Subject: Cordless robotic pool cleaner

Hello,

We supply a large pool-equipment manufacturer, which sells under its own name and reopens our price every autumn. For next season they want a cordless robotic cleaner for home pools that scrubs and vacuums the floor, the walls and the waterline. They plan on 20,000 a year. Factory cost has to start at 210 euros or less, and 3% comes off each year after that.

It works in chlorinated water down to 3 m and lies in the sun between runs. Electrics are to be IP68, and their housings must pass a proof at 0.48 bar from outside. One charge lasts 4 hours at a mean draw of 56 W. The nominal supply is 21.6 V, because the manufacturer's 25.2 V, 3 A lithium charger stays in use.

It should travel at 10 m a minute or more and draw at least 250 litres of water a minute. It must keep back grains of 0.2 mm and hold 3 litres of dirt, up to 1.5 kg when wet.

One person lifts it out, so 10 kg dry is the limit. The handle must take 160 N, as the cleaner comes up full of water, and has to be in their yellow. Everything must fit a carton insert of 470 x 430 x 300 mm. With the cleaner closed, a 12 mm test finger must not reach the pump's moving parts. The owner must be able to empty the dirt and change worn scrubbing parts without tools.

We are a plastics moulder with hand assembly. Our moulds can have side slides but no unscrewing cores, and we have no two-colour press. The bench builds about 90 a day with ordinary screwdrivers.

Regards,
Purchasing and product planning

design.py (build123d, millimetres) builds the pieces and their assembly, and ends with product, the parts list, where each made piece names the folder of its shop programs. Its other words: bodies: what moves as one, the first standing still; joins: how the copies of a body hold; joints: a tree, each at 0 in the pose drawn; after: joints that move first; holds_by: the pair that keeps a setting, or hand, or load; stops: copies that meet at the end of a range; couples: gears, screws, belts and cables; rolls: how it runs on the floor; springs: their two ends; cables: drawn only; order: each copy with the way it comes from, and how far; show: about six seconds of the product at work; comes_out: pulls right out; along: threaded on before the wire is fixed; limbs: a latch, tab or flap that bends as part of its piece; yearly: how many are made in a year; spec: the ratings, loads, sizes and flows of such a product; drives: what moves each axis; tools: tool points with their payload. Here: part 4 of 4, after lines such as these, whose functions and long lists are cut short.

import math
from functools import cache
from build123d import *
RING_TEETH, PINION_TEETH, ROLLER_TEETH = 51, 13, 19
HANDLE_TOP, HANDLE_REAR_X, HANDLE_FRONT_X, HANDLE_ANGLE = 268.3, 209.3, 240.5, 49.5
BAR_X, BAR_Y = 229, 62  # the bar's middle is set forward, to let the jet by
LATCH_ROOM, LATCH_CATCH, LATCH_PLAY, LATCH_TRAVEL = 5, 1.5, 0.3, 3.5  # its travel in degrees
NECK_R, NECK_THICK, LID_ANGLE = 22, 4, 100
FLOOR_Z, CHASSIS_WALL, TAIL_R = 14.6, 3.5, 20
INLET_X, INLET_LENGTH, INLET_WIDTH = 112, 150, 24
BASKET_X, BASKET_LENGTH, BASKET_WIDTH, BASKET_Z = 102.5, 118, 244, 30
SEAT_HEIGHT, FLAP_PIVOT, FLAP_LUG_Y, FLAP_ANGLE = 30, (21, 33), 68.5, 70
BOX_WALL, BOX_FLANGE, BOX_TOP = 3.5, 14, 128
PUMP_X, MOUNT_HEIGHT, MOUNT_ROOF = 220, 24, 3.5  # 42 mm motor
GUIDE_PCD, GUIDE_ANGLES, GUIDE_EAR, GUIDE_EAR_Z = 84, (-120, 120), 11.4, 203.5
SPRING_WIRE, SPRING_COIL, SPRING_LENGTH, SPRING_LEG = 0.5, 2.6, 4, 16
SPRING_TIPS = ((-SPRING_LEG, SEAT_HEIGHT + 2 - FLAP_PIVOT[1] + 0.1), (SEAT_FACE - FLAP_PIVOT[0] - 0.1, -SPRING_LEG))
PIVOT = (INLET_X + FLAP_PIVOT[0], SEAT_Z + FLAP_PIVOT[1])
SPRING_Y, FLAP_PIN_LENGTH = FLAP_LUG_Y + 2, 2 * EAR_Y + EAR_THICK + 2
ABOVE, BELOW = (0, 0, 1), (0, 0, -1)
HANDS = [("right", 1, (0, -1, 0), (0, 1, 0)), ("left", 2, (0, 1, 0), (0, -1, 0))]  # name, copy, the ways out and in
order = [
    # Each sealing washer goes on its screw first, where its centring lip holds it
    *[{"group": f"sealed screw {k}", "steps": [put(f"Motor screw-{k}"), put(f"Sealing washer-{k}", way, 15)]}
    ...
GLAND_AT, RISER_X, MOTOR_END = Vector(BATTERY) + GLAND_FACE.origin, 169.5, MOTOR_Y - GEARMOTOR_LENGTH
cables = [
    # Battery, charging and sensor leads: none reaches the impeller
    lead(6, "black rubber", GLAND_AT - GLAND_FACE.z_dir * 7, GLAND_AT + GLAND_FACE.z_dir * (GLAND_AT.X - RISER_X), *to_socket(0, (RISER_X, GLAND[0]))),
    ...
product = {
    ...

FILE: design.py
    "stops": [
        {"joint": "lid", "at": 0, "between": ["Lid-1", "Shell-1"]}, {"joint": "lid", "at": LID_ANGLE, "between": ["Hinge arm-1", "Shell-1"]},
        {"joint": "flap", "at": 0, "between": ["Inlet flap-1", "Flap seat-1"]},
        {"joint": "flap", "at": FLAP_ANGLE, "between": ["Inlet flap-1", "Flap seat-1"]},
        {"joint": "basket", "at": 0, "between": ["Basket-1", "Chassis-1"]},
    ],
    "couples": [couple for hand, k, *_ in HANDS for couple in (
        {"follows": f"{hand} pinion", "drive": f"{hand} wheel", "ratio": RING_TEETH / PINION_TEETH, "between": [f"Pinion-{k}", f"Drive wheel-{k}"]},
        {"follows": f"{hand} roller", "drive": f"{hand} wheel", "ratio": RING_TEETH / ROLLER_TEETH,
         "between": [f"Roller gear-{k}", f"Drive wheel-{k}"]},
        {"follows": f"{hand} idler", "drive": f"{hand} wheel", "between": [f"Idler-{k}", f"Drive wheel-{k}"], "belt": f"Track-{k}"})],
    "springs": [{"copy": "Flap spring-1", "from": ["basket", [PIVOT[0] + SPRING_TIPS[1][0], -SPRING_Y - 0.4, PIVOT[1] + SPRING_TIPS[1][1]]],
                 "to": ["flap", [PIVOT[0] + SPRING_TIPS[0][0], 0.4 - SPRING_Y - SPRING_LENGTH, PIVOT[1] + SPRING_TIPS[0][1]]]}],
    "drives": [
        *[{"joint": f"{hand} wheel", "by": [f"Gearmotor-{k}", f"Gearmotor shaft-{k}"], "rated": 3.1, "peak": 5.3, "speed": 183}
          for hand, k, *_ in HANDS],
        {"joint": "impeller", "by": ["Pump motor-1", "Pump shaft-1"], "rated": 0.13, "peak": 0.17, "speed": 16800},
    ],
    # It runs on its tracks, which lie between these wheels and the floor
    "rolls": {"along": [1, 0, 0], "wheels": [[f"{hand} wheel", f"Drive wheel-{k}"] for hand, k, *_ in HANDS], "driven_by": "right wheel"},
    "cables": cables,
    "order": order,
    "show": [
        {"light": True, "seconds": 0.3},
        {"move": {"impeller": 720, "flap": FLAP_ANGLE}, "seconds": 0.7},
        {"move": {"right wheel": 270, "left wheel": 270, "impeller": 3600}, "seconds": 2, "steady": True},
        {"move": {"flap": 0, "latch": LATCH_TRAVEL}, "seconds": 0.4},
        {"move": {"lid": LID_ANGLE}, "seconds": 1.2},
        {"move": {"basket": 90}, "seconds": 1.2},
    ],
    "tools": [{"on": "Basket-1", "at": [BASKET_X, 0, BASKET_Z + 30], "payload_kg": 1.5}],
    "spec": {
        "size": [421, 385, 268], "grams": 9000,
        "volts": 21.6, "watts": 56, "ip": 68, "run_hours": 4,
        # It is lifted out full of water. The box is proved at the pressure of 5 m of water, which acts from outside
        "loads": [{"on": "Handle-1", "newtons": 160, "way": list(ABOVE), "at": [BAR_X + 10, 0, HANDLE_TOP - 5]}, {"in": "Motor box-1", "bar": 0.48}],
        # From the floor through the flap into the basket, and from outside its mesh through the impeller
        "flows": [{"of": "water", "bar": 0.03, "in": [INLET_X, 0, FLOOR_Z], "out": [BASKET_X - 25, 0, BASKET_Z + 80], "open": {"flap": FLAP_ANGLE},
                   "shut": {"flap": 0}, "bore": 20},
                  {"of": "water", "bar": 0.03, "in": [RISER_X, 0, BOX_TOP + 12], "out": [PUMP_X - 18, 7, GUIDE_EAR_Z + 2], "bore": 8}],
    },
}
